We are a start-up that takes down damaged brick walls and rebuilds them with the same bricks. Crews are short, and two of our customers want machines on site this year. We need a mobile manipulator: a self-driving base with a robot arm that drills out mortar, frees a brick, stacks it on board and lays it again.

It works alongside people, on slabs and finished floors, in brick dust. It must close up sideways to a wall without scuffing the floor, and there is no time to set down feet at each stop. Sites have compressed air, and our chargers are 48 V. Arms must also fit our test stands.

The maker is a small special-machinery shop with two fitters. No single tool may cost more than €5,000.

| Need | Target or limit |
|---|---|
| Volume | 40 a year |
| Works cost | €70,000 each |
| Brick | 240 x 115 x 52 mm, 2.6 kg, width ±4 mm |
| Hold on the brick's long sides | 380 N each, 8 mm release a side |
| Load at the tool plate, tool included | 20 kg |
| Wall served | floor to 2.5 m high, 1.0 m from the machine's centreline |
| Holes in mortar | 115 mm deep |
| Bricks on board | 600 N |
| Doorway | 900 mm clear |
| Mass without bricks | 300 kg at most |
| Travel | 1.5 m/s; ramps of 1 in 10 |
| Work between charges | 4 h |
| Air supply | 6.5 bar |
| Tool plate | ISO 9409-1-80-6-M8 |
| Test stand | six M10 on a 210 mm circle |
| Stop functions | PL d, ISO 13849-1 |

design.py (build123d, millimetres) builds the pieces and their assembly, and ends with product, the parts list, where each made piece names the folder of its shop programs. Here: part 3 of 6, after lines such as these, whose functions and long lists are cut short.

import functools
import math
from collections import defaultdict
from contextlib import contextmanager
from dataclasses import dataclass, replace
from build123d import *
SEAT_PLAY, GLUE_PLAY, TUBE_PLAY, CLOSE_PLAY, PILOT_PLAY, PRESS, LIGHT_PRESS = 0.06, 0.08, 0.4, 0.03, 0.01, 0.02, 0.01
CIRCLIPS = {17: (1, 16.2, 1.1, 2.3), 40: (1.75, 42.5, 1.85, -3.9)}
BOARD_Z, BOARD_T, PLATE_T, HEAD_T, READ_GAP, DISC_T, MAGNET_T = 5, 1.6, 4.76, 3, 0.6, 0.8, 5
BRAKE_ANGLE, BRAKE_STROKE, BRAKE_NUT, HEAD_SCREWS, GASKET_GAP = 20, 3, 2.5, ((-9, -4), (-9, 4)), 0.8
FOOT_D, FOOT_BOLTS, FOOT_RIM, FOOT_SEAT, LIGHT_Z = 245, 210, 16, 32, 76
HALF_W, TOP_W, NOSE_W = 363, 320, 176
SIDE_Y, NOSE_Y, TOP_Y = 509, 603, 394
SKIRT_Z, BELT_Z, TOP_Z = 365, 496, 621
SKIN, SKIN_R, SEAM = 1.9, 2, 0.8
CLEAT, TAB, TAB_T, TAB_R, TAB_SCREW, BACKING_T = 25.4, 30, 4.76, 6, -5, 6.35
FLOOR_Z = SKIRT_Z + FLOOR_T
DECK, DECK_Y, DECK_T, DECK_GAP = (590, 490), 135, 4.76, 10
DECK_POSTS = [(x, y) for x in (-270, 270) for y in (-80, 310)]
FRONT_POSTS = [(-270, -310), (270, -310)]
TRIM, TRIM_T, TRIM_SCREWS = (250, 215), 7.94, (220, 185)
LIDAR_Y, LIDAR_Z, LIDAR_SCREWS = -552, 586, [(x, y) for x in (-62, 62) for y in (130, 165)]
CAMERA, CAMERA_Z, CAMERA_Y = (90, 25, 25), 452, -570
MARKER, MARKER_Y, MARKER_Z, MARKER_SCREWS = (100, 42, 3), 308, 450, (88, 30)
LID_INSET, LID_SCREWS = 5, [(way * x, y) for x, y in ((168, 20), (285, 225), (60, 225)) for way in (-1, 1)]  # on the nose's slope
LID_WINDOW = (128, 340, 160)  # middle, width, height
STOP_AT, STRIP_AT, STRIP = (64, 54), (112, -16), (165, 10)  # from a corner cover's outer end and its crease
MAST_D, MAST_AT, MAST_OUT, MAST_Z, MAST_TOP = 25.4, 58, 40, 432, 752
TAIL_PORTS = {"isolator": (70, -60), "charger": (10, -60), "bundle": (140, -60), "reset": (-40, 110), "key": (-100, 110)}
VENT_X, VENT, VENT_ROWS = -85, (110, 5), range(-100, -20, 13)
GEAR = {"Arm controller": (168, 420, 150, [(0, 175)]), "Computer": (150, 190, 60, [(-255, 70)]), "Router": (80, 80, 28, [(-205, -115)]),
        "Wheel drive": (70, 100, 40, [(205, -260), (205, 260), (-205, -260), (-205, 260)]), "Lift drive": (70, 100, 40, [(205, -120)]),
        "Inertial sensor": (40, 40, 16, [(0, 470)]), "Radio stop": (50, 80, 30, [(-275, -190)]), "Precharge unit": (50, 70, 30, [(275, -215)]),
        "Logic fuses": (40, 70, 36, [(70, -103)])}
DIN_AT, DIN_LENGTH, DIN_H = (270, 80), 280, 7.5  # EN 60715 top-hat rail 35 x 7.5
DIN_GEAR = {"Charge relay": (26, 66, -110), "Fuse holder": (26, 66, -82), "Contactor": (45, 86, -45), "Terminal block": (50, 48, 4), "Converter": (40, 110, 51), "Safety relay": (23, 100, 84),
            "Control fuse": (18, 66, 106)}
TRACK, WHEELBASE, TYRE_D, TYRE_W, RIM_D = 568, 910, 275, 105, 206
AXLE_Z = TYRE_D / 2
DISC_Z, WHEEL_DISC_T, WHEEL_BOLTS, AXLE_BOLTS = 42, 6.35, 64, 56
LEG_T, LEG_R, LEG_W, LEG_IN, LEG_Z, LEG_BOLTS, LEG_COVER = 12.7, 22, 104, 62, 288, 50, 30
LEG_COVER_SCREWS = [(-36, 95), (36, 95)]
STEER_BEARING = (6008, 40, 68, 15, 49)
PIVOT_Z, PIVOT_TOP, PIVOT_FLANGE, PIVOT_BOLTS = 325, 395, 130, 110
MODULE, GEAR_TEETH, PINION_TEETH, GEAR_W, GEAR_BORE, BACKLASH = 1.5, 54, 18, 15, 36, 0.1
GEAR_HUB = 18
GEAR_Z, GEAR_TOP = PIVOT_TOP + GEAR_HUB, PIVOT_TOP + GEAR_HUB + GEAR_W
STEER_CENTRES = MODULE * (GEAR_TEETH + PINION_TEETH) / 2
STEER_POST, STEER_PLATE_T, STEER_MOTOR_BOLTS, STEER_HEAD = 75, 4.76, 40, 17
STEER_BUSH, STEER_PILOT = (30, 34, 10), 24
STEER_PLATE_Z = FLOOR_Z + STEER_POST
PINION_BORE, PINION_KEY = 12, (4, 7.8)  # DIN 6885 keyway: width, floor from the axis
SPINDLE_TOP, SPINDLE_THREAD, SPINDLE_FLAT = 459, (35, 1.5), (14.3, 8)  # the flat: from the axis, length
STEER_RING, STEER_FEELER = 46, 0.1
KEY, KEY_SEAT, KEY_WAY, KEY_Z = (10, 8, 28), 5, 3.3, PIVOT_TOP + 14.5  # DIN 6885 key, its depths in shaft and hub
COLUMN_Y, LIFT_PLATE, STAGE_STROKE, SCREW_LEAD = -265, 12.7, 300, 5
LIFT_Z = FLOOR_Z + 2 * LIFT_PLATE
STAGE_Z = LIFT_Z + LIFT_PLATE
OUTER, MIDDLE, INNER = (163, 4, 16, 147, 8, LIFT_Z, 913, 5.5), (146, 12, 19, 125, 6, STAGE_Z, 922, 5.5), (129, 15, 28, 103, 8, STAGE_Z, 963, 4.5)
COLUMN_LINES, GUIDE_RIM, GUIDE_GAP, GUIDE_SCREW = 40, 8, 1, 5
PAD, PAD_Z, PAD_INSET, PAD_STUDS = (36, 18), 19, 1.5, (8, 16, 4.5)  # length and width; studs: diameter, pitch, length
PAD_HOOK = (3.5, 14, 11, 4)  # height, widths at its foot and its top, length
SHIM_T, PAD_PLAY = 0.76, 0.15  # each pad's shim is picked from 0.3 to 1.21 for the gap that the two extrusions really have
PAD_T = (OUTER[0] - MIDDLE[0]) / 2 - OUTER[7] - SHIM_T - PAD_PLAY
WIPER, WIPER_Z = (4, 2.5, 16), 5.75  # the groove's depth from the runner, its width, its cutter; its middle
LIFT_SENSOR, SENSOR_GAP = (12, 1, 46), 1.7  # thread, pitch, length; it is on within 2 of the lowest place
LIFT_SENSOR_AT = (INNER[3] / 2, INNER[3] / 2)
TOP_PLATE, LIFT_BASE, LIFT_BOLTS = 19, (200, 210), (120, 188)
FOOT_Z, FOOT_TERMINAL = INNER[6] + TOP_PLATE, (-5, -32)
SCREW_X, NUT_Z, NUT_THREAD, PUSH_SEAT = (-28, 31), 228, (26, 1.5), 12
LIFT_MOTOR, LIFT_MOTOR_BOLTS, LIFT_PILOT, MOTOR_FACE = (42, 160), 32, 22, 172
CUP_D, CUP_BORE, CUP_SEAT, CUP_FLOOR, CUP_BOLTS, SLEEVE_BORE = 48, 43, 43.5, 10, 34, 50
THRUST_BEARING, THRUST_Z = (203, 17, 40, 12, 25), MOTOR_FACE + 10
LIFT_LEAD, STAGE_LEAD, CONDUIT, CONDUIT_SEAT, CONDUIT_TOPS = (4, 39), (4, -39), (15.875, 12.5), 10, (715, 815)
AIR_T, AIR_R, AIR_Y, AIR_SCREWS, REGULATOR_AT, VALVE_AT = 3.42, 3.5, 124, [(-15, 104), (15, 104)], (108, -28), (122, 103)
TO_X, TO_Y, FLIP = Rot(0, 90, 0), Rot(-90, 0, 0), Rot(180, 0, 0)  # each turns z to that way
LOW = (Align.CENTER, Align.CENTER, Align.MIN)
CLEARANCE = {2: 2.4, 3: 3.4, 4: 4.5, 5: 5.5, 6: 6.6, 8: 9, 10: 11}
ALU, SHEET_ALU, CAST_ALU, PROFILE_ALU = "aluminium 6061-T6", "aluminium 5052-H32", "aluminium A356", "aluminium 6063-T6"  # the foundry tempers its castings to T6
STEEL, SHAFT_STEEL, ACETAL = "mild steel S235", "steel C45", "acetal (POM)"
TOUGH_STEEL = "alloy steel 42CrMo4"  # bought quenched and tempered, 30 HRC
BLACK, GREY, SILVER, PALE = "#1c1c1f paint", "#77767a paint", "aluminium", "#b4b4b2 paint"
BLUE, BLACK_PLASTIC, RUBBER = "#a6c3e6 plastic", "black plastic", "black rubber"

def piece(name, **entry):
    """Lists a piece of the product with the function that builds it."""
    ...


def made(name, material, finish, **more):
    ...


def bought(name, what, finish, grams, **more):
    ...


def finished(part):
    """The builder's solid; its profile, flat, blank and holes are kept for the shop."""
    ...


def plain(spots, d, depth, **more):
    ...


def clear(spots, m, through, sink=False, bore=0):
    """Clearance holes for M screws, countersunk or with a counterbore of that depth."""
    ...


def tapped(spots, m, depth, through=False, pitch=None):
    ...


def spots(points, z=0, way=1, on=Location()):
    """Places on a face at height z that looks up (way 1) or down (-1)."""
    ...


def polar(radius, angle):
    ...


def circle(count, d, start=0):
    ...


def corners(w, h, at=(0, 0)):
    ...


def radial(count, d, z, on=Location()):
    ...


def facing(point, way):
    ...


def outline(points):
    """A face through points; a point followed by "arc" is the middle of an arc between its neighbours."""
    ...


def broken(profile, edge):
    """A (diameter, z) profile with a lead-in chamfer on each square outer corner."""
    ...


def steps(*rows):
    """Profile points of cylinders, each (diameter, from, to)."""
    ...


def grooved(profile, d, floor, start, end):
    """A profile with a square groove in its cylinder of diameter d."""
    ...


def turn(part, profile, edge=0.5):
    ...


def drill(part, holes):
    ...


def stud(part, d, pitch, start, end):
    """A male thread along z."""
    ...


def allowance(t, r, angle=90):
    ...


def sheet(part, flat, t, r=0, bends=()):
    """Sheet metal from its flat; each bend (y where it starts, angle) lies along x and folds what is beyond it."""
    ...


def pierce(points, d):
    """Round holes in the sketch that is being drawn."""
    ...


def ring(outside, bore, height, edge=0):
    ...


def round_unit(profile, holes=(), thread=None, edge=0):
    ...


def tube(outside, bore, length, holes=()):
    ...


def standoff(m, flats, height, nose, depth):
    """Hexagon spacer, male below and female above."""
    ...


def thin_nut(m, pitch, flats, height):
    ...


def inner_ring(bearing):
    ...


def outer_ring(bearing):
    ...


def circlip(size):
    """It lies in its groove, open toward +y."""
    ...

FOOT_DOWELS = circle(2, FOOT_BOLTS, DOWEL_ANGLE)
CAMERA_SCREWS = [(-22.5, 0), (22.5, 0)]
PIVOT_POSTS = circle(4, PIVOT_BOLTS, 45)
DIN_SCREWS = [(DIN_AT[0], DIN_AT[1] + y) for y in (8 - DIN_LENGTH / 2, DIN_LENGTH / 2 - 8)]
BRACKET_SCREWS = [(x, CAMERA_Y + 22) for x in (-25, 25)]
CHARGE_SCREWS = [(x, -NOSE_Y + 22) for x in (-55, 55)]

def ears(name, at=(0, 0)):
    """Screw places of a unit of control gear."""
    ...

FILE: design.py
@made("Deck post", ALU, SILVER)
def make_deck_post():
    height = TOP_Z - FLOOR_Z
    return tube(22.225, 0, height, tapped([Pos(0, 0, height), FLIP], 6, 18))


def control_unit(name):
    """A cased unit with two mounting ears, cooling ribs and a row of sockets on top"""
    width, length, height, _ = GEAR[name]
    with BuildPart() as part:
        Box(width, length, height, align=LOW)
        fillet(part.edges().filter_by(Axis.Z), 3)
        Box(width - 10, length + 30, 3, align=LOW)
        with Locations(*[(way * width * f, 0, height) for way in (-1, 1) for f in (0.28, 0.38)]):
            Box(width / 20, length, 6, mode=Mode.SUBTRACT)
        with Locations((0, 0, height)):
            Box(14, 0.8 * length, 8, align=LOW)
        drill(part, clear(spots(ears(name), 3), 5, 3))
    return finished(part)


@bought("Arm controller", "robot arm controller in a closed case, 48 V DC 2500 W with separate 24 V logic input, braking resistor, safety planes and safety inputs and outputs", "zinc steel", 6900)
def make_arm_controller():
    return control_unit("Arm controller")


@bought("Computer", "fanless computer 24 V 65 W with CAN", "#303338 paint", 2200)
def make_computer():
    return control_unit("Computer")


@bought("Router", "wireless router 24 V 6 W", "#55585e paint", 260)
def make_router():
    return control_unit("Router")


@bought("Radio stop", "radio emergency stop receiver 24 V 3 W with two safety contacts", "#e8c81e plastic", 180)
def make_radio_stop():
    return control_unit("Radio stop")


@bought("Precharge unit", "precharge relay 48 V with 22 ohm resistor, coil 24 V", "#45474b plastic", 140)
def make_precharge_unit():
    return control_unit("Precharge unit")


@bought("Logic fuses", "two-pole distribution block 24 V with seven branch fuses, 2 and 4 A", "#8b8f94 plastic", 90)
def make_logic_fuses():
    return control_unit("Logic fuses")


@bought("Wheel drive", "two-axis servo drive 48 V 2 x 30 A CAN with separate 24 V logic input, STO, safe stop ramp, safe speed limit and brake output", "#284f8f paint", 420)
def make_wheel_drive():
    return control_unit("Wheel drive")


@bought("Lift drive", "two-axis servo drive 48 V 2 x 10 A CAN with separate 24 V logic input, STO and brake output", "#284f8f paint", 400)
def make_lift_drive():
    return control_unit("Lift drive")


@bought("Inertial sensor", "inertial sensor USB 5 V", "#b3261e paint", 40)
def make_inertial_sensor():
    return control_unit("Inertial sensor")


@bought("DIN rail", "top-hat rail EN 60715 35x7.5, 280 long", "zinc steel", 95)
def make_din_rail():
    half = [(13.5, 0), (13.5, DIN_H - 1), (17.5, DIN_H - 1), (17.5, DIN_H), (12.5, DIN_H), (12.5, 1)]
    with BuildPart() as part:
        extrude(Plane.XZ * outline(half + [(-x, z) for x, z in half[::-1]]), DIN_LENGTH / 2, both=True)
        drill(part, clear(spots([(0, y - DIN_AT[1]) for _, y in DIN_SCREWS], 1), 5, 1))
    return finished(part)


def rail_unit(name):
    """A module that clips on the top-hat rail"""
    width, height, _ = DIN_GEAR[name]
    half = [(17.6, DIN_H), (17.6, DIN_H - 1.05), (16.9, DIN_H - 1.05), (18.5, 3), (42, 3), (42, 0.7 * height), (24, 0.7 * height), (24, height)]
    with BuildPart() as part:
        extrude(Plane.XZ * outline(half + [(-x, z) for x, z in half[::-1]]), width / 2, both=True)
    return finished(part)


@bought("Fuse holder", "rail fuse holder with 100 A fuse 48 V", "#d8d8d2 plastic", 140)
def make_fuse_holder():
    return rail_unit("Fuse holder")


@bought("Control fuse", "rail fuse holder with 10 A fuse 48 V", "#d8d8d2 plastic", 60)
def make_control_fuse():
    return rail_unit("Control fuse")


@bought("Charge relay", "ideal-diode charge relay 48 V with 40 A fuse", "#45474b plastic", 150)
def make_charge_relay():
    return rail_unit("Charge relay")


@bought("Contactor", "DC contactor 48 V 100 A with mirror contact, coil 24 V", "#45474b plastic", 480)
def make_contactor():
    return rail_unit("Contactor")


@bought("Terminal block", "two-pole distribution terminal block 125 A with six branch fuses", "#8b8f94 plastic", 190)
def make_terminal_block():
    return rail_unit("Terminal block")


@bought("Converter", "DC converter 48 V to 24 V 240 W", SILVER, 620)
def make_converter():
    return rail_unit("Converter")


@bought("Safety relay", "configurable two-channel safety relay 24 V with three input pairs, monitored reset, instant and delayed contacts and a safe output", "#e8c81e plastic", 190)
def make_safety_relay():
    return rail_unit("Safety relay")


@bought("Charging contact", "docking contact block 48 V 30 A", PALE, 320)
def make_charging_contact():
    with BuildPart() as part:
        Box(140, 40, 40, align=(Align.CENTER, Align.CENTER, Align.MAX))
        with Locations((-32, -20, -26), (32, -20, -26)):
            Box(44, 6, 14)
        drill(part, tapped(spots([(x, 0) for x, _ in CHARGE_SCREWS]), 6, 12))
    return finished(part)


CAMERA_RISE = CAMERA_Z - FLOOR_Z - SKIN - SKIN_R


@made("Camera bracket", SHEET_ALU, SILVER)
def make_camera_bracket():
    camera = allowance(SKIN, SKIN_R) + CAMERA_RISE
    with BuildPart() as part:
        with BuildSketch(mode=Mode.PRIVATE) as flat:
            with Locations((0, (camera - 16) / 2)):
                RectangleRounded(70, camera + 40, 4)
            pierce([(x, CAMERA_Y + SKIN + SKIN_R - y) for x, y in BRACKET_SCREWS], CLEARANCE[5])
            pierce([(x, camera) for x, _ in CAMERA_SCREWS], CLEARANCE[3])
        sheet(part, flat.sketch, SKIN, SKIN_R, [(0, 90)])
    return finished(part)


# ================================================================ body shell
@dataclass(frozen=True)
class Facet:
    """A cover: an upright skirt under the crease from a to b (left to right, seen from inside), and a slope up to the top's corners."""
    a: tuple
    b: tuple
    tops: tuple
    fixings: tuple = ()  # distances of its two cleats and its two tabs from its middle

    width = property(lambda f: math.dist(f.a, f.b))
    along = property(lambda f: (Vector(f.b) - Vector(f.a)).normalized())
    inward = property(lambda f: f.along.cross(Vector(0, 0, 1)))
    lean = property(lambda f: (Vector(f.tops[0]) - Vector(f.a)).dot(f.inward))
    angle = property(lambda f: math.degrees(math.atan2(f.lean, TOP_Z - BELT_Z)))
    setback = property(lambda f: SKIN_R * math.tan(math.radians(f.angle / 2)))
    stretch = property(lambda f: allowance(SKIN, SKIN_R, f.angle) - 2 * f.setback)
    frame = property(lambda f: Location(Plane(Vector(*f.a, BELT_Z) - f.inward * SKIN, f.along, f.inward)))

    def outside(self, x, y):
        """A place on the outer face, looking out: x along the crease, y above it (on the slope) or below."""
        return self.frame * Pos(0, 0, SKIN) * Rot(self.angle if y > 0 else 0, 0, 0) * Pos(x, y, -SKIN) * Rot(0, 180, 0)

    def cleats(self):
        return [self.frame * Pos(self.width / 2 + way * self.fixings[0], FLOOR_Z - BELT_Z, SKIN + CLEAT / 2) * TO_Y for way in (-1, 1)]

    def tabs(self):
        inset = SKIN + self.lean + (TAB_R + TAB_T) * math.tan(math.radians(45 - self.angle / 2))
        return [self.frame * Pos(self.width / 2 + way * self.fixings[1], TOP_Z - TAB_T - BELT_Z, inset) * TO_Y for way in (-1, 1)]


SIDE = Facet((HALF_W, SIDE_Y), (HALF_W, -SIDE_Y), ((TOP_W, -TOP_Y), (TOP_W, TOP_Y)), (290, 350))
NOSE = Facet((NOSE_W, -NOSE_Y), (-NOSE_W, -NOSE_Y), ((-TOP_W, -TOP_Y), (TOP_W, -TOP_Y)), (130, 200))
LEFT_CORNER = Facet((HALF_W, -SIDE_Y), (NOSE_W, -NOSE_Y), ((TOP_W, -TOP_Y),))
RIGHT_CORNER = Facet((-NOSE_W, -NOSE_Y), (-HALF_W, -SIDE_Y), ((-TOP_W, -TOP_Y),))
CLEAT_SCREWS = [(way * at.position.X, way * at.position.Y) for way in (1, -1) for at in SIDE.cleats() + NOSE.cleats()]
TAB_SCREWS = [tuple((at * Pos(0, TAB_SCREW)).position * way)[:2] for way in (1, -1) for at in SIDE.tabs() + NOSE.tabs()]
MAST_SCREWS = [(MAST_AT, MAST_Z - BELT_Z + z) for z in (10, 36)]
MAST_LEAD = (MAST_AT, MAST_Z - BELT_Z - 25)
MARKERS = [(SIDE_Y + y, MARKER_Z - BELT_Z) for y in (-MARKER_Y, MARKER_Y)]
MARKER_HOLES = [(*point, 2.3) for at in MARKERS for point in corners(*MARKER_SCREWS, at)]
AERIALS, LIDAR_LEAD = [(NOSE_W - 250, 205), (NOSE_W - 160, 170)], (0, 185)


def on_corner(facet, point):
    """A point given from a corner cover's outer end."""
    return (point[0] if facet is LEFT_CORNER else facet.width - point[0], point[1])


def cover(f, holes=(), windows=()):
    """Holes are (x, y, diameter) and windows (x, y, width, height), placed as by Facet.outside."""
    rise, relief = math.hypot(f.lean, TOP_Z - BELT_Z), f.setback + 0.6
    tops = [(Vector(top) - Vector(f.a)).dot(f.along) for top in f.tops]
    right, left = f.width + (tops[0] - f.width) * relief / rise, tops[-1] * relief / rise
    start = relief + f.stretch
    edge = [(0, SKIRT_Z - BELT_Z), (f.width, SKIRT_Z - BELT_Z), (f.width, -relief), (f.width - 3, -relief), (f.width - 3, start), (right, start),
            *[(x, rise + f.stretch) for x in tops], (left, start), (3, start), (3, -relief), (0, -relief)]
    with BuildPart() as part:
        with BuildSketch(mode=Mode.PRIVATE) as flat:
            add(outline([(x + math.copysign(SEAM, f.width / 2 - x) * (f is SIDE), y) for x, y in edge]))
            for x, y, d in holes:
                pierce([(x, y + f.stretch * (y > 0))], d)
            for x, y, width, height in windows:
                with Locations((x, y + f.stretch * (y > 0))):
                    RectangleRounded(width, height, 2, mode=Mode.SUBTRACT)
        sheet(part, flat.sketch, SKIN, SKIN_R, [(-f.setback, f.angle)])
    return finished(part)


def corner_holes(facet):
    return [(*on_corner(facet, STOP_AT), 22.4), (*on_corner(facet, STRIP_AT), 6)]


@made("Side cover", SHEET_ALU, BLACK)
def make_side_cover():
    return cover(SIDE, MARKER_HOLES)


@made("Nose cover", SHEET_ALU, BLACK)
def make_nose_cover():
    return cover(NOSE, [(NOSE_W + x, y, 3.3) for x, y in LID_SCREWS], [(NOSE_W, CAMERA_Z - BELT_Z, 86, 30), (NOSE_W, *LID_WINDOW)])


@made("Nose lid", SHEET_ALU, BLACK)
def make_nose_lid():
    """Closes the service opening in the nose's slope, and carries the lidar."""
    rise = math.hypot(NOSE.lean, TOP_Z - BELT_Z)
    with BuildPart() as part:
        with BuildSketch(mode=Mode.PRIVATE) as flat:
            Polygon((NOSE_W, 0), (TOP_W, rise), (-TOP_W, rise), (-NOSE_W, 0), align=None)
            offset(amount=-LID_INSET)
            fillet(flat.vertices(), 4)
            pierce(LID_SCREWS + LIDAR_SCREWS, 4.6)
            pierce([LIDAR_LEAD], 16)
        sheet(part, flat.sketch, SKIN)
    return finished(part)


@made("Tail cover", SHEET_ALU, BLACK)
def make_tail_cover():
    ports = [(NOSE_W + x, y, 22.4) for x, y in TAIL_PORTS.values()]
    return cover(NOSE, [*ports, *[(*at, 6.6) for at in AERIALS]], [(NOSE_W + VENT_X, y, *VENT) for y in VENT_ROWS])


@bought("Vent filter", "filter mat G4 126x90x5 with adhesive rim", "#55555a plastic", 4, material="foam")
def make_vent_filter():
    with BuildPart() as part:
        Box(VENT[0] + 16, 90, 5, align=LOW)
    return finished(part)


@made("Left corner cover", SHEET_ALU, BLACK)
def make_left_corner_cover():
    return cover(LEFT_CORNER, corner_holes(LEFT_CORNER))


@made("Right corner cover", SHEET_ALU, BLACK)
def make_right_corner_cover():
    return cover(RIGHT_CORNER, corner_holes(RIGHT_CORNER))


@made("Mast side cover", SHEET_ALU, BLACK)
def make_mast_side_cover():
    return cover(SIDE, [(*point, CLEARANCE[6]) for point in MAST_SCREWS] + [(*MAST_LEAD, 7), *MARKER_HOLES])


@made("Cover cleat", ALU, BLACK)
def make_cover_cleat():
    """Welded inside a cover's skirt and screwed to the floor from below"""
    with BuildPart() as part:
        Box(CLEAT, CLEAT, 20, align=LOW)
        part.bar = ({"type": "rect", "w": CLEAT, "h": CLEAT}, 20)
        drill(part, tapped([FLIP], 6, 13))
    return finished(part)


def cover_tab(f):
    """Welded under a cover's slope and screwed to the top cover"""
    with BuildPart() as part:
        with BuildSketch(mode=Mode.PRIVATE) as flat:
            with Locations((0, allowance(TAB_T, TAB_R, 90 - f.angle) / 2)):
                RectangleRounded(TAB, 2 * TAB, 3)
        sheet(part, flat.sketch, TAB_T, TAB_R, [(0, f.angle - 90)])
        drill(part, tapped([Pos(0, TAB_SCREW, TAB_T)], 4, TAB_T, through=True))
    return finished(part)


@made("Side tab", SHEET_ALU, BLACK)
def make_side_tab():
    return cover_tab(SIDE)

@made("Nose tab", SHEET_ALU, BLACK)
def make_nose_tab():
    return cover_tab(NOSE)


@made("Mast backing", SHEET_ALU, BLACK)
def make_mast_backing():
    """Spreads a push on the mast over the whole height of the side cover's skirt"""
    with BuildPart() as part:
        with BuildSketch(mode=Mode.PRIVATE) as flat:
            with Locations((8, -4)):
                RectangleRounded(192, BELT_Z - FLOOR_Z - 6, 5, align=(Align.MIN, Align.MAX))
            pierce(MAST_SCREWS, CLEARANCE[6])
            pierce([MAST_LEAD], 26)
            pierce(corners(*MARKER_SCREWS, MARKERS[0])[1:3], 7)
        sheet(part, flat.sketch, BACKING_T)
    return finished(part)


@made("Top cover", SHEET_ALU, BLACK)
def make_top_cover():
    with BuildPart() as part:
        with BuildSketch(mode=Mode.PRIVATE) as flat:
            Rectangle(2 * (TOP_W - SEAM), 2 * (TOP_Y - SEAM))
            with Locations((0, COLUMN_Y)):
                RectangleRounded(OUTER[0] + 6, OUTER[0] + 6, 4, mode=Mode.SUBTRACT)
            pierce(DECK_POSTS + FRONT_POSTS, CLEARANCE[6])
            pierce(TAB_SCREWS, CLEARANCE[4] + 0.7)
            pierce(corners(*TRIM_SCREWS, (0, COLUMN_Y)), 3.3)
        sheet(part, flat.sketch, SKIN)
    return finished(part)


@bought("Seam seal", "self-adhesive rubber edge seal, L section, 2.9 m", RUBBER, 20, material="rubber EPDM")
def make_seam_seal():
    """Closes the seam round the top cover"""
    with BuildPart() as part:
        Box(2 * TOP_W + 1, 2 * TOP_Y + 1, SKIN + 0.8, align=LOW)
        Box(2 * (TOP_W - SEAM), 2 * (TOP_Y - SEAM), SKIN + 0.2, align=LOW, mode=Mode.SUBTRACT)
        Box(2 * TOP_W - 7, 2 * TOP_Y - 7, 10, mode=Mode.SUBTRACT)
    return finished(part)


@bought("Column seal", "self-adhesive foam tape 3x2, 0.7 m", RUBBER, 1, material="foam")
def make_column_seal():
    """Under the trim, round the column"""
    with BuildPart() as part:
        with BuildSketch():
            RectangleRounded(OUTER[0] + 4.7, OUTER[0] + 4.7, 4)
            add(outline(octagon(OUTER[0] - 1.3, OUTER[1] - 0.4)), mode=Mode.SUBTRACT)
        extrude(amount=-2)
    return finished(part)


@made("Deck", SHEET_ALU, SILVER)
def make_deck():
    with BuildPart() as part:
        with BuildSketch(mode=Mode.PRIVATE) as flat:
            with Locations((0, DECK_Y)):
                RectangleRounded(*DECK, 8)
        sheet(part, flat.sketch, DECK_T)
        drill(part, clear(spots(DECK_POSTS, DECK_T), 6, DECK_T, sink=True))
    return finished(part)


@made("Deck spacer", ALU, SILVER)
def make_deck_spacer():
    return ring(22, CLEARANCE[6], DECK_GAP, 0.5)


@made("Column trim", SHEET_ALU, "#4a4a4d paint")
def make_column_trim():
    with BuildPart() as part:
        with BuildSketch(mode=Mode.PRIVATE) as flat:
            RectangleRounded(*TRIM, 8)
            RectangleRounded(OUTER[0] + 2, OUTER[0] + 2, 4, mode=Mode.SUBTRACT)
        sheet(part, flat.sketch, TRIM_T)
        drill(part, clear(spots(corners(*TRIM_SCREWS), TRIM_T), 4, TRIM_T))
    return finished(part)


@made("Camera window", "acrylic", "#3a3036 plastic")
def make_camera_window():
    """Smoked; passes the camera's infrared."""
    with BuildPart() as part:
        with BuildSketch(mode=Mode.PRIVATE) as flat:
            RectangleRounded(104, 50, 4)
        sheet(part, flat.sketch, 2)
    return finished(part)


@bought("Side reflector", "screw-on reflector {}x{}".format(*MARKER), "#c4c4c2 plastic", 14)
def make_side_reflector():
    with BuildPart() as part:
        with BuildSketch():
            RectangleRounded(*MARKER[:2], 5)
            pierce(corners(*MARKER_SCREWS), CLEARANCE[3])
        extrude(amount=MARKER[2])
    return finished(part)


@bought("Light strip", "self-adhesive LED signal strip 24 V 2 W", "#ffd9b8 plastic", 10)
def make_light_strip():
    with BuildPart() as part:
        with BuildSketch():
            SlotOverall(*STRIP)
        extrude(amount=3)
    return finished(part)


def panel_unit(front):
    """A unit for a 22 mm panel hole (IEC 60947-5-1), with the profile that stands before the panel."""
    return round_unit([(0, -34), *steps((20, -34, -12), (22, -12, 0)), *front], thread=(22, 1.5, 0, -12))


@bought("Stop switch", "emergency stop switch 22 mm, two NC contacts 24 V", "#e8c81e plastic", 35)
def make_stop_switch():
    return panel_unit([(58, 0), (58, 1.5), (28, 3), (26, 10), (0, 10)])


@bought("Stop button", "emergency stop switch 22 mm, two NC contacts 24 V", "#c0281e plastic", 10)
def make_stop_button():
    return round_unit([(0, 10), *steps((18, 10, 15), (34, 15, 21)), (19, 25.5, "arc"), (0, 27)])


@bought("Isolator", "battery isolator switch 48 V 100 A, 22 mm", "#c0281e plastic", 90)
def make_isolator():
    return panel_unit([*steps((44, 0, 6), (30, 6, 22)), (0, 22)])


@bought("Reset button", "push button 22 mm, one NO contact 24 V", "#3f6fd0 plastic", 25)
def make_reset_button():
    return panel_unit([*steps((29, 0, 9), (23, 9, 11)), (0, 11)])


@bought("Key switch", "key switch 22 mm, two contacts 24 V", "nickel", 50)
def make_key_switch():
    return panel_unit([*steps((29, 0, 9), (18, 9, 18)), (0, 18)])


@bought("Charging socket", "charging socket 48 V 30 A, 22 mm", BLACK_PLASTIC, 40)
def make_charging_socket():
    return panel_unit([*steps((32, 0, 4), (26, 4, 14), (20, 14, 4)), (0, 4)])


@bought("Bundle socket", "hybrid panel socket 22 mm, USB 3 and a 24 V pair", BLACK_PLASTIC, 30)
def make_bundle_socket():
    return panel_unit([*steps((30, 0, 5), (26, 5, 24), (19, 24, 12)), (0, 12)])


@bought("Panel nut", "panel nut M22x1.5", BLACK_PLASTIC, 3)
def make_panel_nut():
    return thin_nut(22, 1.5, 27, 6)


@bought("Aerial", "wireless stub aerial with M6 stud", BLACK_PLASTIC, 18)
def make_aerial():
    return round_unit([(0, -9), *steps((6, -9, 0), (14, 0, 12)), (10, 16), (8, 70), (0, 72)], thread=(6, 1, 0, -9))


@piece("Nut M6", bought="ISO4032 M6")
def make_nut_m6():
    with BuildPart() as part:
        with BuildSketch():
            RegularPolygon(5, 6, major_radius=False)
            Circle(3, mode=Mode.SUBTRACT)
        extrude(amount=5.2)
    return finished(part)


LIDAR_SEAT = NOSE.outside(NOSE_W, 100) * Pos(0, -100, SKIN)
LIDAR_AXIS = Pos(0, LIDAR_Y, LIDAR_Z) * Rot(90, 0, 0)
LIDAR_BOLTS, LIDAR_GLAND = circle(3, 56, -90), Pos(0, 60, 8) * TO_Y


@made("Lidar bracket", "PETG", BLACK_PLASTIC)
def make_lidar_bracket():
    """A faceted hood that stands on the nose's lid, which is z = 0."""
    axis = LIDAR_SEAT.inverse() * LIDAR_AXIS
    hexagon = lambda waist, half, top, z: axis * Pos(0, 0, z) * outline([(waist, 0), (half, top), (-half, top), (-waist, 0), (-half, -56), (half, -56)])
    with BuildPart() as part:
        loft([hexagon(66, 36, 52, 0), hexagon(102, 62, 52, -55), hexagon(102, 62, 26, -125)], ruled=True)
        split(bisect_by=Plane.XY, keep=Keep.TOP)
        split(bisect_by=Plane.XZ.offset(-195), keep=Keep.TOP)
        with Locations(axis * Pos(0, 20, -112)):
            Box(84, 120, 200, mode=Mode.SUBTRACT)
        drill(part, clear(spots(LIDAR_BOLTS, on=axis), 5, 12) + plain(spots(LIDAR_SCREWS, 0, -1), 3.3, 13))
    return finished(part)


@bought("Lidar", "hemispherical lidar 24 V 13 W", "#8d8d8f paint", 800)
def make_lidar():
    ribs = [row for z in range(18, 48, 5) for row in ((95, z, z + 2), (100, z + 2, z + 5))]
    with BuildPart() as part:
        turn(part, [(0, 0), *steps((100, 0, 18), *ribs), (96, 58), (84, 64), (0, 64)], 0)
        with BuildSketch(Plane(LIDAR_GLAND)):
            RegularPolygon(6.5, 6, major_radius=False)
        extrude(amount=-12)
        drill(part, tapped(spots(LIDAR_BOLTS, 0, -1), 5, 10))
    return finished(part)


@bought("Lidar dome", "hemispherical lidar 24 V 13 W", "#08080a plastic", 120)
def make_lidar_dome():
    return round_unit([(0, 64), (78, 64), (55, 91.5, "arc"), (0, 103)])


@made("Mast foot", ALU, BLACK)
def make_mast_foot():
    """The mast's axis is z; the face at y = -MAST_OUT lies on the side cover."""
    with BuildPart() as part:
        extrude(outline([(-19, -MAST_OUT), (19, -MAST_OUT), (19, 0), (0, 19, "arc"), (-19, 0)]), 46)
        Cylinder((MAST_D + TUBE_PLAY) / 2, 46, align=LOW, mode=Mode.SUBTRACT)
        drill(part, tapped([facing((0, -MAST_OUT, z + BELT_Z - MAST_Z), (0, -1, 0)) for _, z in MAST_SCREWS], 6, 14) + tapped([facing((0, 19, 23), (0, 1, 0))], 6, 6.5, through=True))
    return finished(part)


@made("Mast", ALU, BLACK)
def make_mast():
    return tube(MAST_D, 21.4, MAST_TOP - MAST_Z)


@bought("Mast antenna", "satellite antenna with 25 mm pole socket 5 V", BLACK_PLASTIC, 160)
def make_mast_antenna():
    return round_unit([(34, -22), (40, -4), (52, 0), (52, 6), (78, 8), (78, 13), (64, 17), (58, 30), (0, 32), (0, 0), (MAST_D + 0.2, 0), (MAST_D + 0.2, -22)])


# ================================================================ wheel module
@bought("Tyre", "solid rubber tyre 275x105 for a 206 rim", "#26262a rubber", 2900, material="rubber NR")
def make_tyre():
    half = TYRE_W / 2
    shoulder = [(RIM_D, half - 4), (RIM_D + 12, half), (TYRE_D - 40, half), (TYRE_D - 12, half - 6, "arc"), (TYRE_D, half - 20)]
    return round_unit([(RIM_D, -half + 6), (RIM_D + 12, -half + 6), *[(p[0], -p[1], *p[2:]) for p in shoulder[1:]], *shoulder[::-1]])


@made("Wheel rim", ALU, SILVER)
def make_wheel_rim():
    inner = -TYRE_W / 2 + 1
    with BuildPart() as part:
        turn(part, steps((RIM_D + 8, inner, inner + 5), (RIM_D - 0.1, inner + 5, DISC_Z), (RIM_D - 12, DISC_Z, inner)), 1)
    return finished(part)


@made("Wheel disc", ALU, BLACK)
def make_wheel_disc():
    with BuildPart() as part:
        with BuildSketch(mode=Mode.PRIVATE) as flat:
            Circle(RIM_D / 2 - 1)
            with PolarLocations(0, 5, 36):
                add(outline([(60, -4), (86, -8), (94, 0, "arc"), (86, 8), (60, 4), (56, 0, "arc")]), mode=Mode.SUBTRACT)
            pierce([(0, 0)], 40.4)
            pierce(circle(5, WHEEL_BOLTS), CLEARANCE[6])
        sheet(part, flat.sketch, WHEEL_DISC_T)
    return finished(part)


HUB_MOTOR = "geared brushless hub motor 48 V 500 W with encoder and 20 N m power-off brake"


@bought("Hub motor stator", HUB_MOTOR, "steel", 1700)
def make_hub_motor_stator():
    return round_unit(steps((80, -LEG_IN, -45), (40, -45, 20), (0, 20, -LEG_IN)), tapped(spots(circle(4, AXLE_BOLTS, 45), -LEG_IN, -1), 8, 12))


@bought("Hub motor rotor", HUB_MOTOR, BLACK, 2100)
def make_hub_motor_rotor():
    return round_unit([*steps((110, -44.9, DISC_Z), (40, DISC_Z, DISC_Z + 8)), (0, DISC_Z + 10), (0, 20.1), *steps((40.1, 20.1, -44.9))],
                      tapped(spots(circle(5, WHEEL_BOLTS), DISC_Z), 6, 12), edge=1)


LEG_FRAME = Pos(0, 0, LEG_Z) * Rot(0, 0, 90)
LEG_BACK = Location(Plane((-LEG_IN - LEG_T, 0, AXLE_Z), (0, -1, 0), (-1, 0, 0)))


@made("Wheel leg", STEEL, BLACK)
def make_wheel_leg():
    bend = LEG_IN - LEG_R
    axle = bend + allowance(LEG_T, LEG_R) + LEG_Z - LEG_R - AXLE_Z
    back = LEG_FRAME.inverse() * LEG_BACK
    with BuildPart() as part:
        with BuildSketch(mode=Mode.PRIVATE) as flat:
            with Locations((0, axle / 2)):
                RectangleRounded(LEG_W, axle + 96, 36)
            pierce([(0, 0)], 30.4)
            pierce([(0, axle)], 16)
            pierce([(x, axle + y) for x, y in circle(4, AXLE_BOLTS, 45)], CLEARANCE[8] + 0.6)
        sheet(part, flat.sketch, LEG_T, LEG_R, [(bend, -90)])
        drill(part, clear(spots(circle(4, LEG_BOLTS, 45), 0, -1), 8, LEG_T, sink=True) + tapped(spots(LEG_COVER_SCREWS, on=back), 4, 8))
    return finished(part)


@made("Leg cover", "ASA", BLACK_PLASTIC)
def make_leg_cover():
    """Hides the hub motor's screws and lead; its rim, z = 0, lies on the leg."""
    with BuildPart() as part:
        with BuildSketch() as shape:
            with Locations((0, 44)):
                Rectangle(LEG_W - 4, 180)
            fillet(shape.vertices().group_by(Axis.Y)[0], 34)
        extrude(amount=LEG_COVER)
        chamfer(part.edges().group_by(Axis.Z)[-1], 2)
        with BuildSketch():
            add(shape.sketch)
            offset(amount=-3)
            pierce(LEG_COVER_SCREWS, 14)
        extrude(amount=LEG_COVER - 3, mode=Mode.SUBTRACT)
        with Locations((0, 134)):
            Box(14, 10, LEG_COVER - 3, align=LOW, mode=Mode.SUBTRACT)
        drill(part, clear(spots(LEG_COVER_SCREWS, LEG_COVER), 4, LEG_COVER, sink=True))
    return finished(part)


@made("Steering spindle", SHAFT_STEEL, "zinc steel")
def make_steering_spindle():
    """Hollow for the hub motor's lead, which leaves by the side of its foot."""
    foot, thread_end = LEG_Z + LEG_T, GEAR_TOP + 11
    with BuildPart() as part:
        turn(part, steps((30, foot - 5, foot), (70, foot, PIVOT_Z - 2), (48, PIVOT_Z - 2, PIVOT_Z), (STEER_BEARING[1] + 0.01, PIVOT_Z, PIVOT_TOP - 0.5),
                         (GEAR_BORE - CLOSE_PLAY, PIVOT_TOP - 0.5, GEAR_TOP - 3), (32.5, GEAR_TOP - 3, GEAR_TOP), (SPINDLE_THREAD[0], GEAR_TOP, thread_end),
                         (STEER_BUSH[0] - 0.04, thread_end, SPINDLE_TOP), (20, SPINDLE_TOP, foot - 5)), 0.8)
        with BuildSketch(Plane.YZ.offset(GEAR_BORE / 2 - KEY_SEAT)):
            with Locations((0, KEY_Z)):
                SlotOverall(KEY[2], KEY[0], rotation=90)
        extrude(amount=KEY_SEAT + 1, mode=Mode.SUBTRACT)
        with Locations((SPINDLE_FLAT[0], 0, SPINDLE_TOP)):
            Box(2, STEER_BUSH[0], SPINDLE_FLAT[1], align=(Align.MIN, Align.CENTER, Align.MAX), mode=Mode.SUBTRACT)
        drill(part, tapped(spots(circle(4, LEG_BOLTS, 45), foot, -1), 8, 15) + plain([facing((-35, 0, foot + 12), (-1, 0, 0))], 16, 30))
        stud(part, *SPINDLE_THREAD, GEAR_TOP, thread_end)
    return finished(part)


@made("Steering housing", ALU, SILVER)
def make_steering_housing():
    _, _, seat, width, _ = STEER_BEARING
    with BuildPart() as part:
        turn(part, steps((96, PIVOT_Z, PIVOT_Z + 12), (PIVOT_FLANGE, PIVOT_Z + 12, SKIRT_Z), (86, SKIRT_Z, PIVOT_TOP), (seat - PRESS, PIVOT_TOP, PIVOT_TOP - width),
                         (seat - 7, PIVOT_TOP - width, PIVOT_Z + width), (seat - PRESS, PIVOT_Z + width, PIVOT_Z)), 1)
        drill(part, tapped(spots(PIVOT_POSTS, SKIRT_Z), 8, 17))
    return finished(part)


@bought("Steering bearing inner", "sealed ball bearing 6008-2RS 40x68x15", "steel", 70)
def make_steering_bearing_inner():
    return inner_ring(STEER_BEARING)


@bought("Steering bearing outer", "sealed ball bearing 6008-2RS 40x68x15", "steel", 120)
def make_steering_bearing_outer():
    return outer_ring(STEER_BEARING)


@made("Steering spacer", SHAFT_STEEL, "steel")
def make_steering_spacer():
    """Between the inner rings, so that the lock nut clamps the gear and spares the balls"""
    return ring(45, STEER_BEARING[1] + 0.2, PIVOT_TOP - PIVOT_Z - 2 * STEER_BEARING[3], 0.3)


@bought("Steering bush", "sintered bronze bush {}x{}x{}".format(*STEER_BUSH), "bronze", 14, material="sintered bronze")
def make_steering_bush():
    bore, outside, length = STEER_BUSH
    return ring(outside + 2 * PRESS, bore, length, 0.3)


def tooth_gaps(teeth):
    """The gaps of an involute spur gear with a tooth on +x."""
    pitch = MODULE * teeth / 2
    base, root, tip = pitch * math.cos(math.radians(20)), pitch - 1.25 * MODULE, pitch + MODULE + 0.1
    involute = lambda r: math.degrees(math.tan(math.acos(base / r)) - math.acos(base / r))
    half = lambda r: 90 / teeth + math.degrees(BACKLASH / 2 / pitch) - involute(pitch) + involute(max(r, base))
    start, gaps = max(base, root), []
    for k in range(teeth):
        flank = lambda way: [polar(r, (k + 0.5) * 360 / teeth + way * half(r)) + mark for r, mark in ((root, ()), (start, ()), (pitch, ("arc",)), (tip, ()))]
        gaps.append(outline([*flank(-1), polar(tip + 1, (k + 0.5) * 360 / teeth), *flank(1)[::-1]]))
    return gaps


@made("Steering gear", TOUGH_STEEL, "blackened steel")
def make_steering_gear():
    """Its teeth are induction hardened"""
    with BuildPart() as part:
        turn(part, steps((48, -GEAR_HUB, 2 - GEAR_HUB), (53, 2 - GEAR_HUB, 0), (MODULE * (GEAR_TEETH + 2), 0, GEAR_W), (GEAR_BORE, GEAR_W, -GEAR_HUB)))
        extrude(tooth_gaps(GEAR_TEETH), GEAR_W, mode=Mode.SUBTRACT)
        Box(GEAR_BORE / 2 + KEY_WAY, KEY[0] + 0.04, 3 * GEAR_W, align=(Align.MIN, Align.CENTER, Align.CENTER), mode=Mode.SUBTRACT)
    return finished(part)


PINION_SCREW = facing((-11, 0, GEAR_W + 7), (-1, 0, 0))


@made("Steering pinion", TOUGH_STEEL, "blackened steel")
def make_steering_pinion():
    """Its teeth are induction hardened"""
    with BuildPart() as part:
        turn(part, steps((MODULE * (PINION_TEETH + 2), -1, GEAR_W + 1), (22, GEAR_W + 1, GEAR_W + 13), (PINION_BORE, GEAR_W + 13, -1)))
        extrude([Pos(0, 0, -1) * gap for gap in tooth_gaps(PINION_TEETH)], GEAR_W + 2, mode=Mode.SUBTRACT)
        Box(PINION_KEY[1], PINION_KEY[0] + 0.04, 4 * GEAR_W, align=(Align.MIN, Align.CENTER, Align.CENTER), mode=Mode.SUBTRACT)
        drill(part, tapped([PINION_SCREW], 5, 5, through=True))
    return finished(part)


@bought("Key", "parallel key DIN 6885 A {}x{}x{}".format(*KEY), "steel", 16)
def make_key():
    with BuildPart() as part:
        with BuildSketch():
            SlotOverall(KEY[2], KEY[0])
        extrude(amount=KEY[1])
    return finished(part)


@bought("Lock nut", "self-locking slotted shaft nut M35x1.5", "steel", 60)
def make_lock_nut():
    with BuildPart() as part:
        Cylinder(26, 8, align=LOW)
        with PolarLocations(26, 4):
            Box(4, 5, 16, mode=Mode.SUBTRACT)
        drill(part, tapped([Pos(0, 0, 8)], SPINDLE_THREAD[0], 8, through=True, pitch=SPINDLE_THREAD[1]))
    return finished(part)


@bought("Steering post", f"hexagon spacer M8x{STEER_POST} male-female", "zinc steel", 85)
def make_steering_post():
    return standoff(8, 13, STEER_POST, 19, 16)


STEER_SEATS = ((0, STEER_BUSH[1]), (-STEER_CENTRES, STEER_PILOT))


@made("Steering plate", ALU, SILVER)
def make_steering_plate():
    """Carries the gearmotor and the encoder's read head; its bush centres it on the spindle, and both seats are bored in one set-up"""
    with BuildPart() as part:
        with BuildSketch(mode=Mode.PRIVATE) as flat:
            with Locations((-17, 0)):
                RectangleRounded(138, 104, 12)
            for x, d in STEER_SEATS:
                pierce([(x, 0)], d - 1)
            pierce(PIVOT_POSTS, CLEARANCE[8])
        sheet(part, flat.sketch, STEER_PLATE_T)
        for x, d in STEER_SEATS:
            with Locations((x, 0)):
                Hole(d / 2)
        drill(part, clear(spots(circle(4, STEER_MOTOR_BOLTS, 45), 0, -1, Pos(-STEER_CENTRES, 0)), 5, STEER_PLATE_T, sink=True)
              + tapped(spots(HEAD_SCREWS, STEER_PLATE_T, on=Rot(0, 0, 180) * Pos(-STEER_HEAD, 0)), 2, STEER_PLATE_T, through=True))
    return finished(part)


STEER_MOTOR = "brushless servo motor 48 V 150 W with planetary gearbox 35:1, 14 N m, keyed shaft"


@bought("Steering motor", STEER_MOTOR, "#2b2d30 paint", 1250)
def make_steering_motor():
    return round_unit(steps((STEER_PILOT - CLOSE_PLAY, -3, 0), (56, 0, 46), (52, 46, 100), (40, 100, 112), (0, 112, 20), (12.1, 20, -3)), tapped(spots(circle(4, STEER_MOTOR_BOLTS, 45), 0, -1), 5, 10), edge=0.8)


@bought("Steering motor shaft", STEER_MOTOR, "steel", 50)
def make_steering_motor_shaft():
    end = GEAR_Z - STEER_PLATE_Z - STEER_PLATE_T
    with BuildPart() as part:
        turn(part, steps((PINION_BORE - CLOSE_PLAY, end, 19.9), (0, 19.9, end)))
        with Locations((-7, 0, end)):
            Box(4, 12, 30, align=LOW, mode=Mode.SUBTRACT)
        with Locations((PINION_KEY[1] - 2.3, 0, end + 2)):
            Box(4, PINION_KEY[0], 22, align=LOW)
    return finished(part)


def steering_ring_screw(radius):
    return facing((radius, 0, HEAD_T + READ_GAP + MAGNET_T / 2), (1, 0, 0))


@bought("Steering encoder ring", f"absolute magnetic encoder ring {STEER_BUSH[0]}x{STEER_RING} on a set screw hub", "#3a3a3c plastic", 38)
def make_steering_encoder_ring():
    """Its nose is set down on a feeler on the bush's end, z = 0, which gives the read gap; the screw on the spindle's flat keeps the zero"""
    (bore, nose, _), low = STEER_BUSH, HEAD_T + READ_GAP
    return round_unit(steps((nose - 1, STEER_FEELER, low), (STEER_RING, low, low + MAGNET_T), (bore, low + MAGNET_T, STEER_FEELER)),
                      tapped([steering_ring_screw(STEER_RING / 2)], 3, (STEER_RING - bore) / 2, through=True))


# ================================================================ lift
def octagon(width, cut):
    a, b = width / 2, width / 2 - cut
    return [(a, -b), (a, b), (b, a), (-b, a), (-a, b), (-a, -b), (-b, -a), (b, -a)]


def ports(section):
    return corners(section[3], section[3])


def hollow_width(section):
    return section[0] - 2 * section[7]


def pad_tracks(section):
    """How far the pads that run in a section lie from the middle of its sides."""
    return [way * (hollow_width(section) / 2 - section[2] - PAD_INSET - PAD[1] / 2) for way in (-1, 1)]


def pad_spots(runner):
    """Seats of the lower pads, looking out from the runner's foot."""
    return [Rot(0, 0, 90 * k) * Pos(runner[0] / 2, y, PAD_Z) * TO_X for k in range(4) for y in pad_tracks(OUTER if runner is MIDDLE else MIDDLE)]


def gib_spots(section):
    """Seats of the upper pads, looking in from the mouth of a section whose end is z = 0."""
    return [Rot(0, 0, 90 * k) * Pos(-hollow_width(section) / 2, y, PAD_HOOK[0] - PAD[0] / 2) * TO_X for k in range(4) for y in pad_tracks(section)]


def pad_studs():
    return pair((0, 0), PAD_STUDS[1])


def pad_hook(play=0):
    """The dovetail at an upper pad's top, which is its -x end."""
    height, foot, top, _ = PAD_HOOK
    half = [(-PAD[0] / 2 - play, top / 2 + play), (-PAD[0] / 2 + height + play, foot / 2 + 2 * play)]
    return outline(half + [(x, -y) for x, y in half[::-1]])


def column(section, foot_ports, top_thread):
    """An extruded section with a screw port in each corner; the outer one has two lines down each of its left and right sides."""
    width, cut, inner_cut, _, m, bottom, top, _ = section
    shape, hollow = octagon(width, cut), octagon(hollow_width(section), inner_cut)
    holes = tapped(spots(foot_ports, 0, -1), m, 2.5 * m + 1) + tapped(spots(ports(section), top - bottom), top_thread, 2.5 * top_thread + 1)
    if section is OUTER:
        lines = [(width / 2 - depth, way * COLUMN_LINES / 2 + y) for way in (-1, 1) for y, depth in ((-1.5, 0), (0, 1), (1.5, 0))]
        shape = [shape[0], *lines, *shape[1:5], *[(-x, -y) for x, y in lines], *shape[5:]]
    else:
        holes += plain([spot for seat in pad_spots(section) for spot in spots(pad_studs(), on=seat)], PAD_STUDS[0], PAD_STUDS[2], flat=True)
    with BuildPart() as part:
        extrude(outline(shape), top - bottom)
        extrude(outline(hollow), top - bottom, mode=Mode.SUBTRACT)
        part.bar = ({"type": "polygon", "outline": shape, "holes": [hollow]}, top - bottom)
        drill(part, holes)
    return finished(part)


@made("Outer column", PROFILE_ALU, SILVER)
def make_outer_column():
    return column(OUTER, ports(OUTER), GUIDE_SCREW)


@made("Middle column", PROFILE_ALU, SILVER)
def make_middle_column():
    return column(MIDDLE, ports(MIDDLE), GUIDE_SCREW)


@made("Inner column", PROFILE_ALU, SILVER)
def make_inner_column():
    return column(INNER, [LIFT_SENSOR_AT], INNER[4])


def wiper_length(runner):
    return runner[0] - 2 * runner[1] - 4


def guide(section, runner):
    """The powder-coated rim that ties a section's corners. It clears the runner, holds the upper pads down by their hooks, and has a wiper in each side."""
    depth, width, cutter = WIPER
    with BuildPart() as part:
        extrude(outline(octagon(section[0], section[1] - 2)), GUIDE_RIM)
        with BuildSketch() as window:
            add(outline(octagon(runner[0] + 2 * GUIDE_GAP, runner[1] + GUIDE_GAP / 2)))
            fillet(window.vertices(), 2.5)
        extrude(amount=GUIDE_RIM, mode=Mode.SUBTRACT)
        with BuildSketch(Plane.XY.offset(WIPER_Z)):
            with PolarLocations(runner[0] / 2 + depth - cutter / 2, 4):
                SlotCenterToCenter(wiper_length(runner), cutter, rotation=90)
        extrude(amount=width / 2, both=True, mode=Mode.SUBTRACT)
        with BuildSketch():
            with PolarLocations(hollow_width(section) / 2 + PAD_HOOK[3], 4), Locations(*[(0, y) for y in pad_tracks(section)]):
                RectangleRounded(10, PAD[1] + 0.6, 2.5, align=(Align.MAX, Align.CENTER))
        extrude(amount=PAD_HOOK[0], mode=Mode.SUBTRACT)
        drill(part, clear(spots(ports(section), GUIDE_RIM), GUIDE_SCREW, GUIDE_RIM, sink=True))
    return finished(part)


@made("Outer guide", ALU, "#38383a paint")
def make_outer_guide():
    return guide(OUTER, MIDDLE)


@made("Middle guide", ALU, "#38383a paint")
def make_middle_guide():
    return guide(MIDDLE, INNER)


def wiper(runner):
    with BuildPart() as part:
        Box(WIPER[1], wiper_length(runner), WIPER[0] + 0.5, align=(Align.CENTER, Align.CENTER, Align.MAX))
    return finished(part)


@bought("Long wiper", f"oiled felt wiper strip {wiper_length(MIDDLE)}x{WIPER[0] + 0.5}x{WIPER[1]}", "#38383a plastic", 0.5, material="felt")
def make_long_wiper():
    return wiper(MIDDLE)


@bought("Wiper", f"oiled felt wiper strip {wiper_length(INNER)}x{WIPER[0] + 0.5}x{WIPER[1]}", "#38383a plastic", 0.4, material="felt")
def make_wiper():
    return wiper(INNER)


@made("Gib pad", ACETAL, "white plastic")
def make_gib_pad():
    """An upper pad: it drops into the gap with its shim, and hangs by its hook on the section's end"""
    with BuildPart() as part:
        Box(*PAD, PAD_T, align=LOW)
        extrude(pad_hook(), -PAD_HOOK[3])
    return finished(part)


@made("Slide pad", ACETAL, "white plastic")
def make_slide_pad():
    """A lower pad: its studs are pressed through the shim into the runner"""
    with BuildPart() as part:
        Box(*PAD, PAD_T, align=LOW)
        with BuildSketch():
            with Locations(*pad_studs()):
                Circle((PAD_STUDS[0] + 0.09) / 2)
        extrude(amount=-PAD_STUDS[2])
    return finished(part)


@made("Pad shim", "stainless steel 304", "stainless steel")
def make_pad_shim():
    """Sets a pad's play either way. Its holes hang on a lower pad's studs, its notch on an upper pad's hook"""
    with BuildPart() as part:
        with BuildSketch(mode=Mode.PRIVATE) as flat:
            Rectangle(*PAD)
            add(pad_hook(0.1), mode=Mode.SUBTRACT)
            pierce(pad_studs(), PAD_STUDS[0] + 0.4)
        sheet(part, flat.sketch, SHIM_T)
    return finished(part)


@bought("Lift sensor", "inductive safety sensor M{}x{}x{}, flush, 4 mm, 24 V, two monitored outputs, PL d".format(*LIFT_SENSOR), "nickel", 30)
def make_lift_sensor():
    """It looks through the stage plate at a screw's head under the inner section, which is that low only with both stages down"""
    d, pitch, length = LIFT_SENSOR
    return round_unit(steps((d - 2, -length, 6 - length), (d, 6 - length, 0), (0, 0, -length)), thread=(d, pitch, 0, 6 - length), edge=0.5)


@bought("Sensor nut", "thin nut M{}x{}".format(*LIFT_SENSOR), "nickel", 4)
def make_sensor_nut():
    return thin_nut(*LIFT_SENSOR[:2], 17, 4)


def lift_motor_screws(stage):
    return [(SCREW_X[stage] + x, y) for x, y in circle(3, CUP_BOLTS)]


@made("Lift base", ALU, SILVER)
def make_lift_base():
    leads = spots([LIFT_LEAD, STAGE_LEAD], LIFT_PLATE)
    with BuildPart() as part:
        with BuildSketch(mode=Mode.PRIVATE) as flat:
            RectangleRounded(*LIFT_BASE, 10)
            pierce([(SCREW_X[0], 0)], 14)
        sheet(part, flat.sketch, LIFT_PLATE)
        drill(part, clear(spots(corners(*LIFT_BOLTS), LIFT_PLATE), 8, LIFT_PLATE) + clear(spots(ports(OUTER), 0, -1), OUTER[4], LIFT_PLATE, sink=True)
              + clear(spots(lift_motor_screws(0), 0, -1), 5, LIFT_PLATE, sink=True)
              + plain(leads, CONDUIT[1], LIFT_PLATE + 0.5) + plain(leads, 16, CONDUIT_SEAT)
              + tapped(spots([LIFT_SENSOR_AT], LIFT_PLATE), LIFT_SENSOR[0], LIFT_PLATE, through=True, pitch=LIFT_SENSOR[1]))
    return finished(part)


@made("Stage plate", ALU, SILVER)
def make_stage_plate():
    """Floor of the middle section: hangs on the lower screw's nut and carries the upper motor"""
    with BuildPart() as part:
        extrude(outline(octagon(*MIDDLE[:2])), LIFT_PLATE)
        with Locations((SCREW_X[0], 0)):
            Cylinder(29, LIFT_PLATE, align=LOW, mode=Mode.SUBTRACT)
            Cylinder(33.5, 4.2, align=LOW, mode=Mode.SUBTRACT)
        with Locations(LIFT_LEAD, STAGE_LEAD):
            Cylinder(13, LIFT_PLATE, align=LOW, mode=Mode.SUBTRACT)
        drill(part, clear(spots(ports(MIDDLE), 0, -1), MIDDLE[4], LIFT_PLATE, bore=6.7) + clear(spots(lift_motor_screws(1), 0, -1), 5, LIFT_PLATE, sink=True)
              + plain(spots([LIFT_SENSOR_AT], 0, -1), 17, LIFT_PLATE + 0.5, flat=True))
    return finished(part)


def conduit(top):
    """Leads a cable past the stage plate, up to its coiled length"""
    return tube(*CONDUIT, round(top - LIFT_Z + CONDUIT_SEAT, 2))


@made("Arm conduit", ALU, SILVER)
def make_arm_conduit():
    return conduit(CONDUIT_TOPS[0])


@made("Motor conduit", ALU, SILVER)
def make_motor_conduit():
    return conduit(CONDUIT_TOPS[1])


@bought("Cable grip", "rubber strain relief bush for a 12.5 hole", RUBBER, 1, material="rubber EPDM")
def make_cable_grip():
    return round_unit(steps((16, 0, 2), (10.6, 2, -8), (CONDUIT[1] + 0.4, -8, 0)), edge=0.3)


def nut_lock(radius):
    """Where a set screw locks a ball nut's thread."""
    return facing((0, radius, 5), (0, 1, 0))


@made("Nut sleeve", ALU, SILVER)
def make_nut_sleeve():
    """Stands over the lower motor and takes its screw's nut, which a bar tightens through the three windows"""
    top = NUT_Z + 12
    with BuildPart() as part:
        turn(part, [*steps((66, 0.2, 4.2), (58 + 0.09, 4.2, LIFT_PLATE), (57, LIFT_PLATE, top - 4)), (49, top),
                    *steps((NUT_THREAD[0] - NUT_THREAD[1], top, NUT_Z), (SLEEVE_BORE, NUT_Z, 20), (SLEEVE_BORE + 1, 20, 0.2))])
        drill(part, tapped([Pos(0, 0, NUT_Z) * nut_lock(28.5)], 4, 16.5, through=True) + plain(radial(3, 57, NUT_Z - 20), 25, 8)
              + tapped([Pos(0, 0, top)], NUT_THREAD[0], 12, through=True, pitch=NUT_THREAD[1]))
    return finished(part)


PUSH_TUBE = (34.925, 23.925, INNER[6] + PUSH_SEAT - STAGE_Z - NUT_Z)


@made("Push tube", ALU, SILVER)
def make_push_tube():
    return tube(*PUSH_TUBE, tapped([nut_lock(PUSH_TUBE[0] / 2)], 4, 5.5, through=True) + tapped([FLIP, Pos(0, 0, PUSH_TUBE[2])], NUT_THREAD[0], 15, pitch=NUT_THREAD[1]))


@bought("Push tube plug", "screw plug DIN 908 M26x1.5", "zinc steel", 75)
def make_push_tube_plug():
    """Draws the push tube into the top plate"""
    with BuildPart() as part:
        turn(part, steps((NUT_THREAD[0], -16, 0), (31, 0, 4), (0, 4, -16)))
        with BuildSketch(Plane.XY.offset(4)):
            RegularPolygon(6, 6, major_radius=False)
        extrude(amount=-9, mode=Mode.SUBTRACT)
        stud(part, *NUT_THREAD, 0, -16)
    return finished(part)


def cup_screws(d):
    return radial(4, d, MOTOR_FACE + 4.5, Rot(0, 0, 45))


CUP_WINDOW = Rot(0, 0, -100) * Pos(CUP_D / 2, 0, 20) * TO_X


@made("Motor cup", ALU, SILVER)
def make_motor_cup():
    """Takes the screw's thrust past the motor into the plate below"""
    with BuildPart() as part:
        turn(part, [(CUP_D - 1, 0), *steps((CUP_D, 0.5, THRUST_Z)), (CUP_SEAT + 1, THRUST_Z),
                    *steps((CUP_SEAT, THRUST_Z - 0.5, MOTOR_FACE - 1), (CUP_BORE, MOTOR_FACE - 1, CUP_FLOOR), (18, CUP_FLOOR, 0))], 0)
        drill(part, tapped(spots(circle(3, CUP_BOLTS), 0, -1), 5, CUP_FLOOR, through=True) + clear(cup_screws(CUP_D - 0.4), 3, 2.5, sink=True) + plain([CUP_WINDOW], 14, 5, flat=True))
    return finished(part)


@made("Bearing block", ALU, SILVER)
def make_bearing_block():
    """Holds the screw's fixed bearing, and the motor under it"""
    _, _, seat, width, _ = THRUST_BEARING
    (t, groove, groove_width, _), top = CIRCLIPS[seat], THRUST_Z + width + 6
    with BuildPart() as part:
        body = broken(steps((CUP_SEAT - CLOSE_PLAY, MOTOR_FACE, THRUST_Z), (CUP_D, THRUST_Z, top), (seat + PILOT_PLAY, top, THRUST_Z),
                            (seat - 6, THRUST_Z, THRUST_Z - 2), (LIFT_PILOT, THRUST_Z - 2, MOTOR_FACE)), 0.3)
        turn(part, grooved(body, seat + PILOT_PLAY, groove, THRUST_Z + width + t, THRUST_Z + width + t - groove_width), 0)
        drill(part, clear(spots(circle(4, LIFT_MOTOR_BOLTS, 45), THRUST_Z), 4, 10, bore=6) + tapped(cup_screws(CUP_SEAT), 3, 7))
    return finished(part)


THRUST = "four-point ball bearing QJ {} {}x{}x{}".format(*THRUST_BEARING)


@bought("Thrust bearing inner", THRUST, "steel", 30)
def make_thrust_bearing_inner():
    return inner_ring(THRUST_BEARING)


@bought("Thrust bearing outer", THRUST, "steel", 50)
def make_thrust_bearing_outer():
    return outer_ring(THRUST_BEARING)


@bought("Screw circlip", f"circlip DIN 471 {THRUST_BEARING[1]}", "blackened steel", 0.8, material="spring steel", flexible=True)
def make_screw_circlip():
    return circlip(THRUST_BEARING[1])


@bought("Block circlip", f"circlip DIN 472 {THRUST_BEARING[2]}", "blackened steel", 4.7, material="spring steel", flexible=True)
def make_block_circlip():
    return circlip(THRUST_BEARING[2])


LIFT_DRIVE = "brushless servo motor 42, 48 V 150 W 4800 rpm with planetary gearbox 10:1, keyed shaft, multi-turn absolute encoder and power-off brake"
BALL_SCREW = "ball screw 16x5 with nut, stop collar and machined end"

@bought("Lift motor", LIFT_DRIVE, "#2b2d30 paint", 1200)
def make_lift_motor():
    """From its face downward: gearbox, motor, brake, encoder."""
    d, length = LIFT_MOTOR
    profile = steps((d - 4, -length, -140), (d - 2, -140, -115), (d, -115, -47), (d - 2, -47, -45), (d, -45, 0), (LIFT_PILOT - CLOSE_PLAY, 0, 2), (10.1, 2, -20), (0, -20, -length))
    return round_unit([(size, MOTOR_FACE + z) for size, z in profile], tapped(spots(circle(4, LIFT_MOTOR_BOLTS, 45), MOTOR_FACE), 4, 10), edge=0.5)


def shaft_key(width, height, mode=Mode.ADD):
    """The lift motor's DIN 6885 key, or its keyway."""
    with Locations((0, 0, MOTOR_FACE + 6)):
        Box(height, width, 16, align=(Align.MIN, Align.CENTER, Align.MIN), mode=mode)


@bought("Lift motor shaft", LIFT_DRIVE, "steel", 30)
def make_lift_motor_shaft():
    with BuildPart() as part:
        turn(part, steps((10 - CLOSE_PLAY, MOTOR_FACE - 19.9, MOTOR_FACE + 23), (0, MOTOR_FACE + 23, MOTOR_FACE - 19.9)))
        shaft_key(3, 6.2)
    return finished(part)


@bought("Ball screw", BALL_SCREW, "steel", 540)
def make_ball_screw():
    """Its end has a journal with a shoulder and a circlip's groove, and a keyed bore for the motor's shaft."""
    _, journal, _, width, _ = THRUST_BEARING
    (t, groove, groove_width, _), foot, shoulder, stop = CIRCLIPS[journal], THRUST_Z - 4, THRUST_Z + width, NUT_Z + 12 + STAGE_STROKE
    with BuildPart() as part:
        body = steps((journal + LIGHT_PRESS, foot, shoulder), (22, shoulder, shoulder + 3), (16, shoulder + 3, stop), (20, stop, stop + 6), (0, stop + 6, foot + 18), (10, foot + 18, foot))
        turn(part, grooved(body, journal + LIGHT_PRESS, groove, THRUST_Z - t, THRUST_Z - t + groove_width), 0)
        shaft_key(3 + CLOSE_PLAY, 6.4, Mode.SUBTRACT)
    return finished(part)


@bought("Ball nut", BALL_SCREW, "steel", 170)
def make_ball_nut():
    return round_unit(steps((32, NUT_Z - 30, NUT_Z), (NUT_THREAD[0], NUT_Z, NUT_Z + 12), (16.1, NUT_Z + 12, NUT_Z - 30)), plain(radial(4, 32, NUT_Z - 20), 4, 3), (*NUT_THREAD, NUT_Z, NUT_Z + 12))


@made("Column top plate", ALU, SILVER)
def make_column_top_plate():
    push = spots([(SCREW_X[1], 0)], 0, -1)
    with BuildPart() as part:
        turn(part, steps((FOOT_D, 0, TOP_PLATE), (0, TOP_PLATE, 0)), 1)
        drill(part, clear(spots(ports(INNER), TOP_PLATE), 8, TOP_PLATE, sink=True) + plain(spots([LIFT_LEAD], TOP_PLATE), CONDUIT[1], TOP_PLATE + 0.5)
              + plain(push, NUT_THREAD[0] + 0.5, TOP_PLATE + 0.5, flat=True) + plain(push, 35, PUSH_SEAT, flat=True)
              + tapped(spots(circle(6, FOOT_BOLTS), TOP_PLATE), 10, TOP_PLATE, through=True) + plain(spots(FOOT_DOWELS, TOP_PLATE), 7.98, 10, ream=True)
              + tapped(spots(AIR_SCREWS, 0, -1), 5, 10) + tapped(spots(pair(FOOT_TERMINAL, 52), TOP_PLATE), 4, 10))
    return finished(part)


def pair(at, pitch):
    return [(at[0] - pitch / 2, at[1]), (at[0] + pitch / 2, at[1])]


@bought("Foot terminal", "terminal block 8 way 57 A with fixing ears", "#3f8f4f plastic", 45)
def make_foot_terminal():
    with BuildPart() as part:
        Box(40, 22, 22, align=LOW)
        Box(62, 12, 4, align=LOW)
        drill(part, clear(spots(pair((0, 0), 52), 4), 4, 4))
    return finished(part)
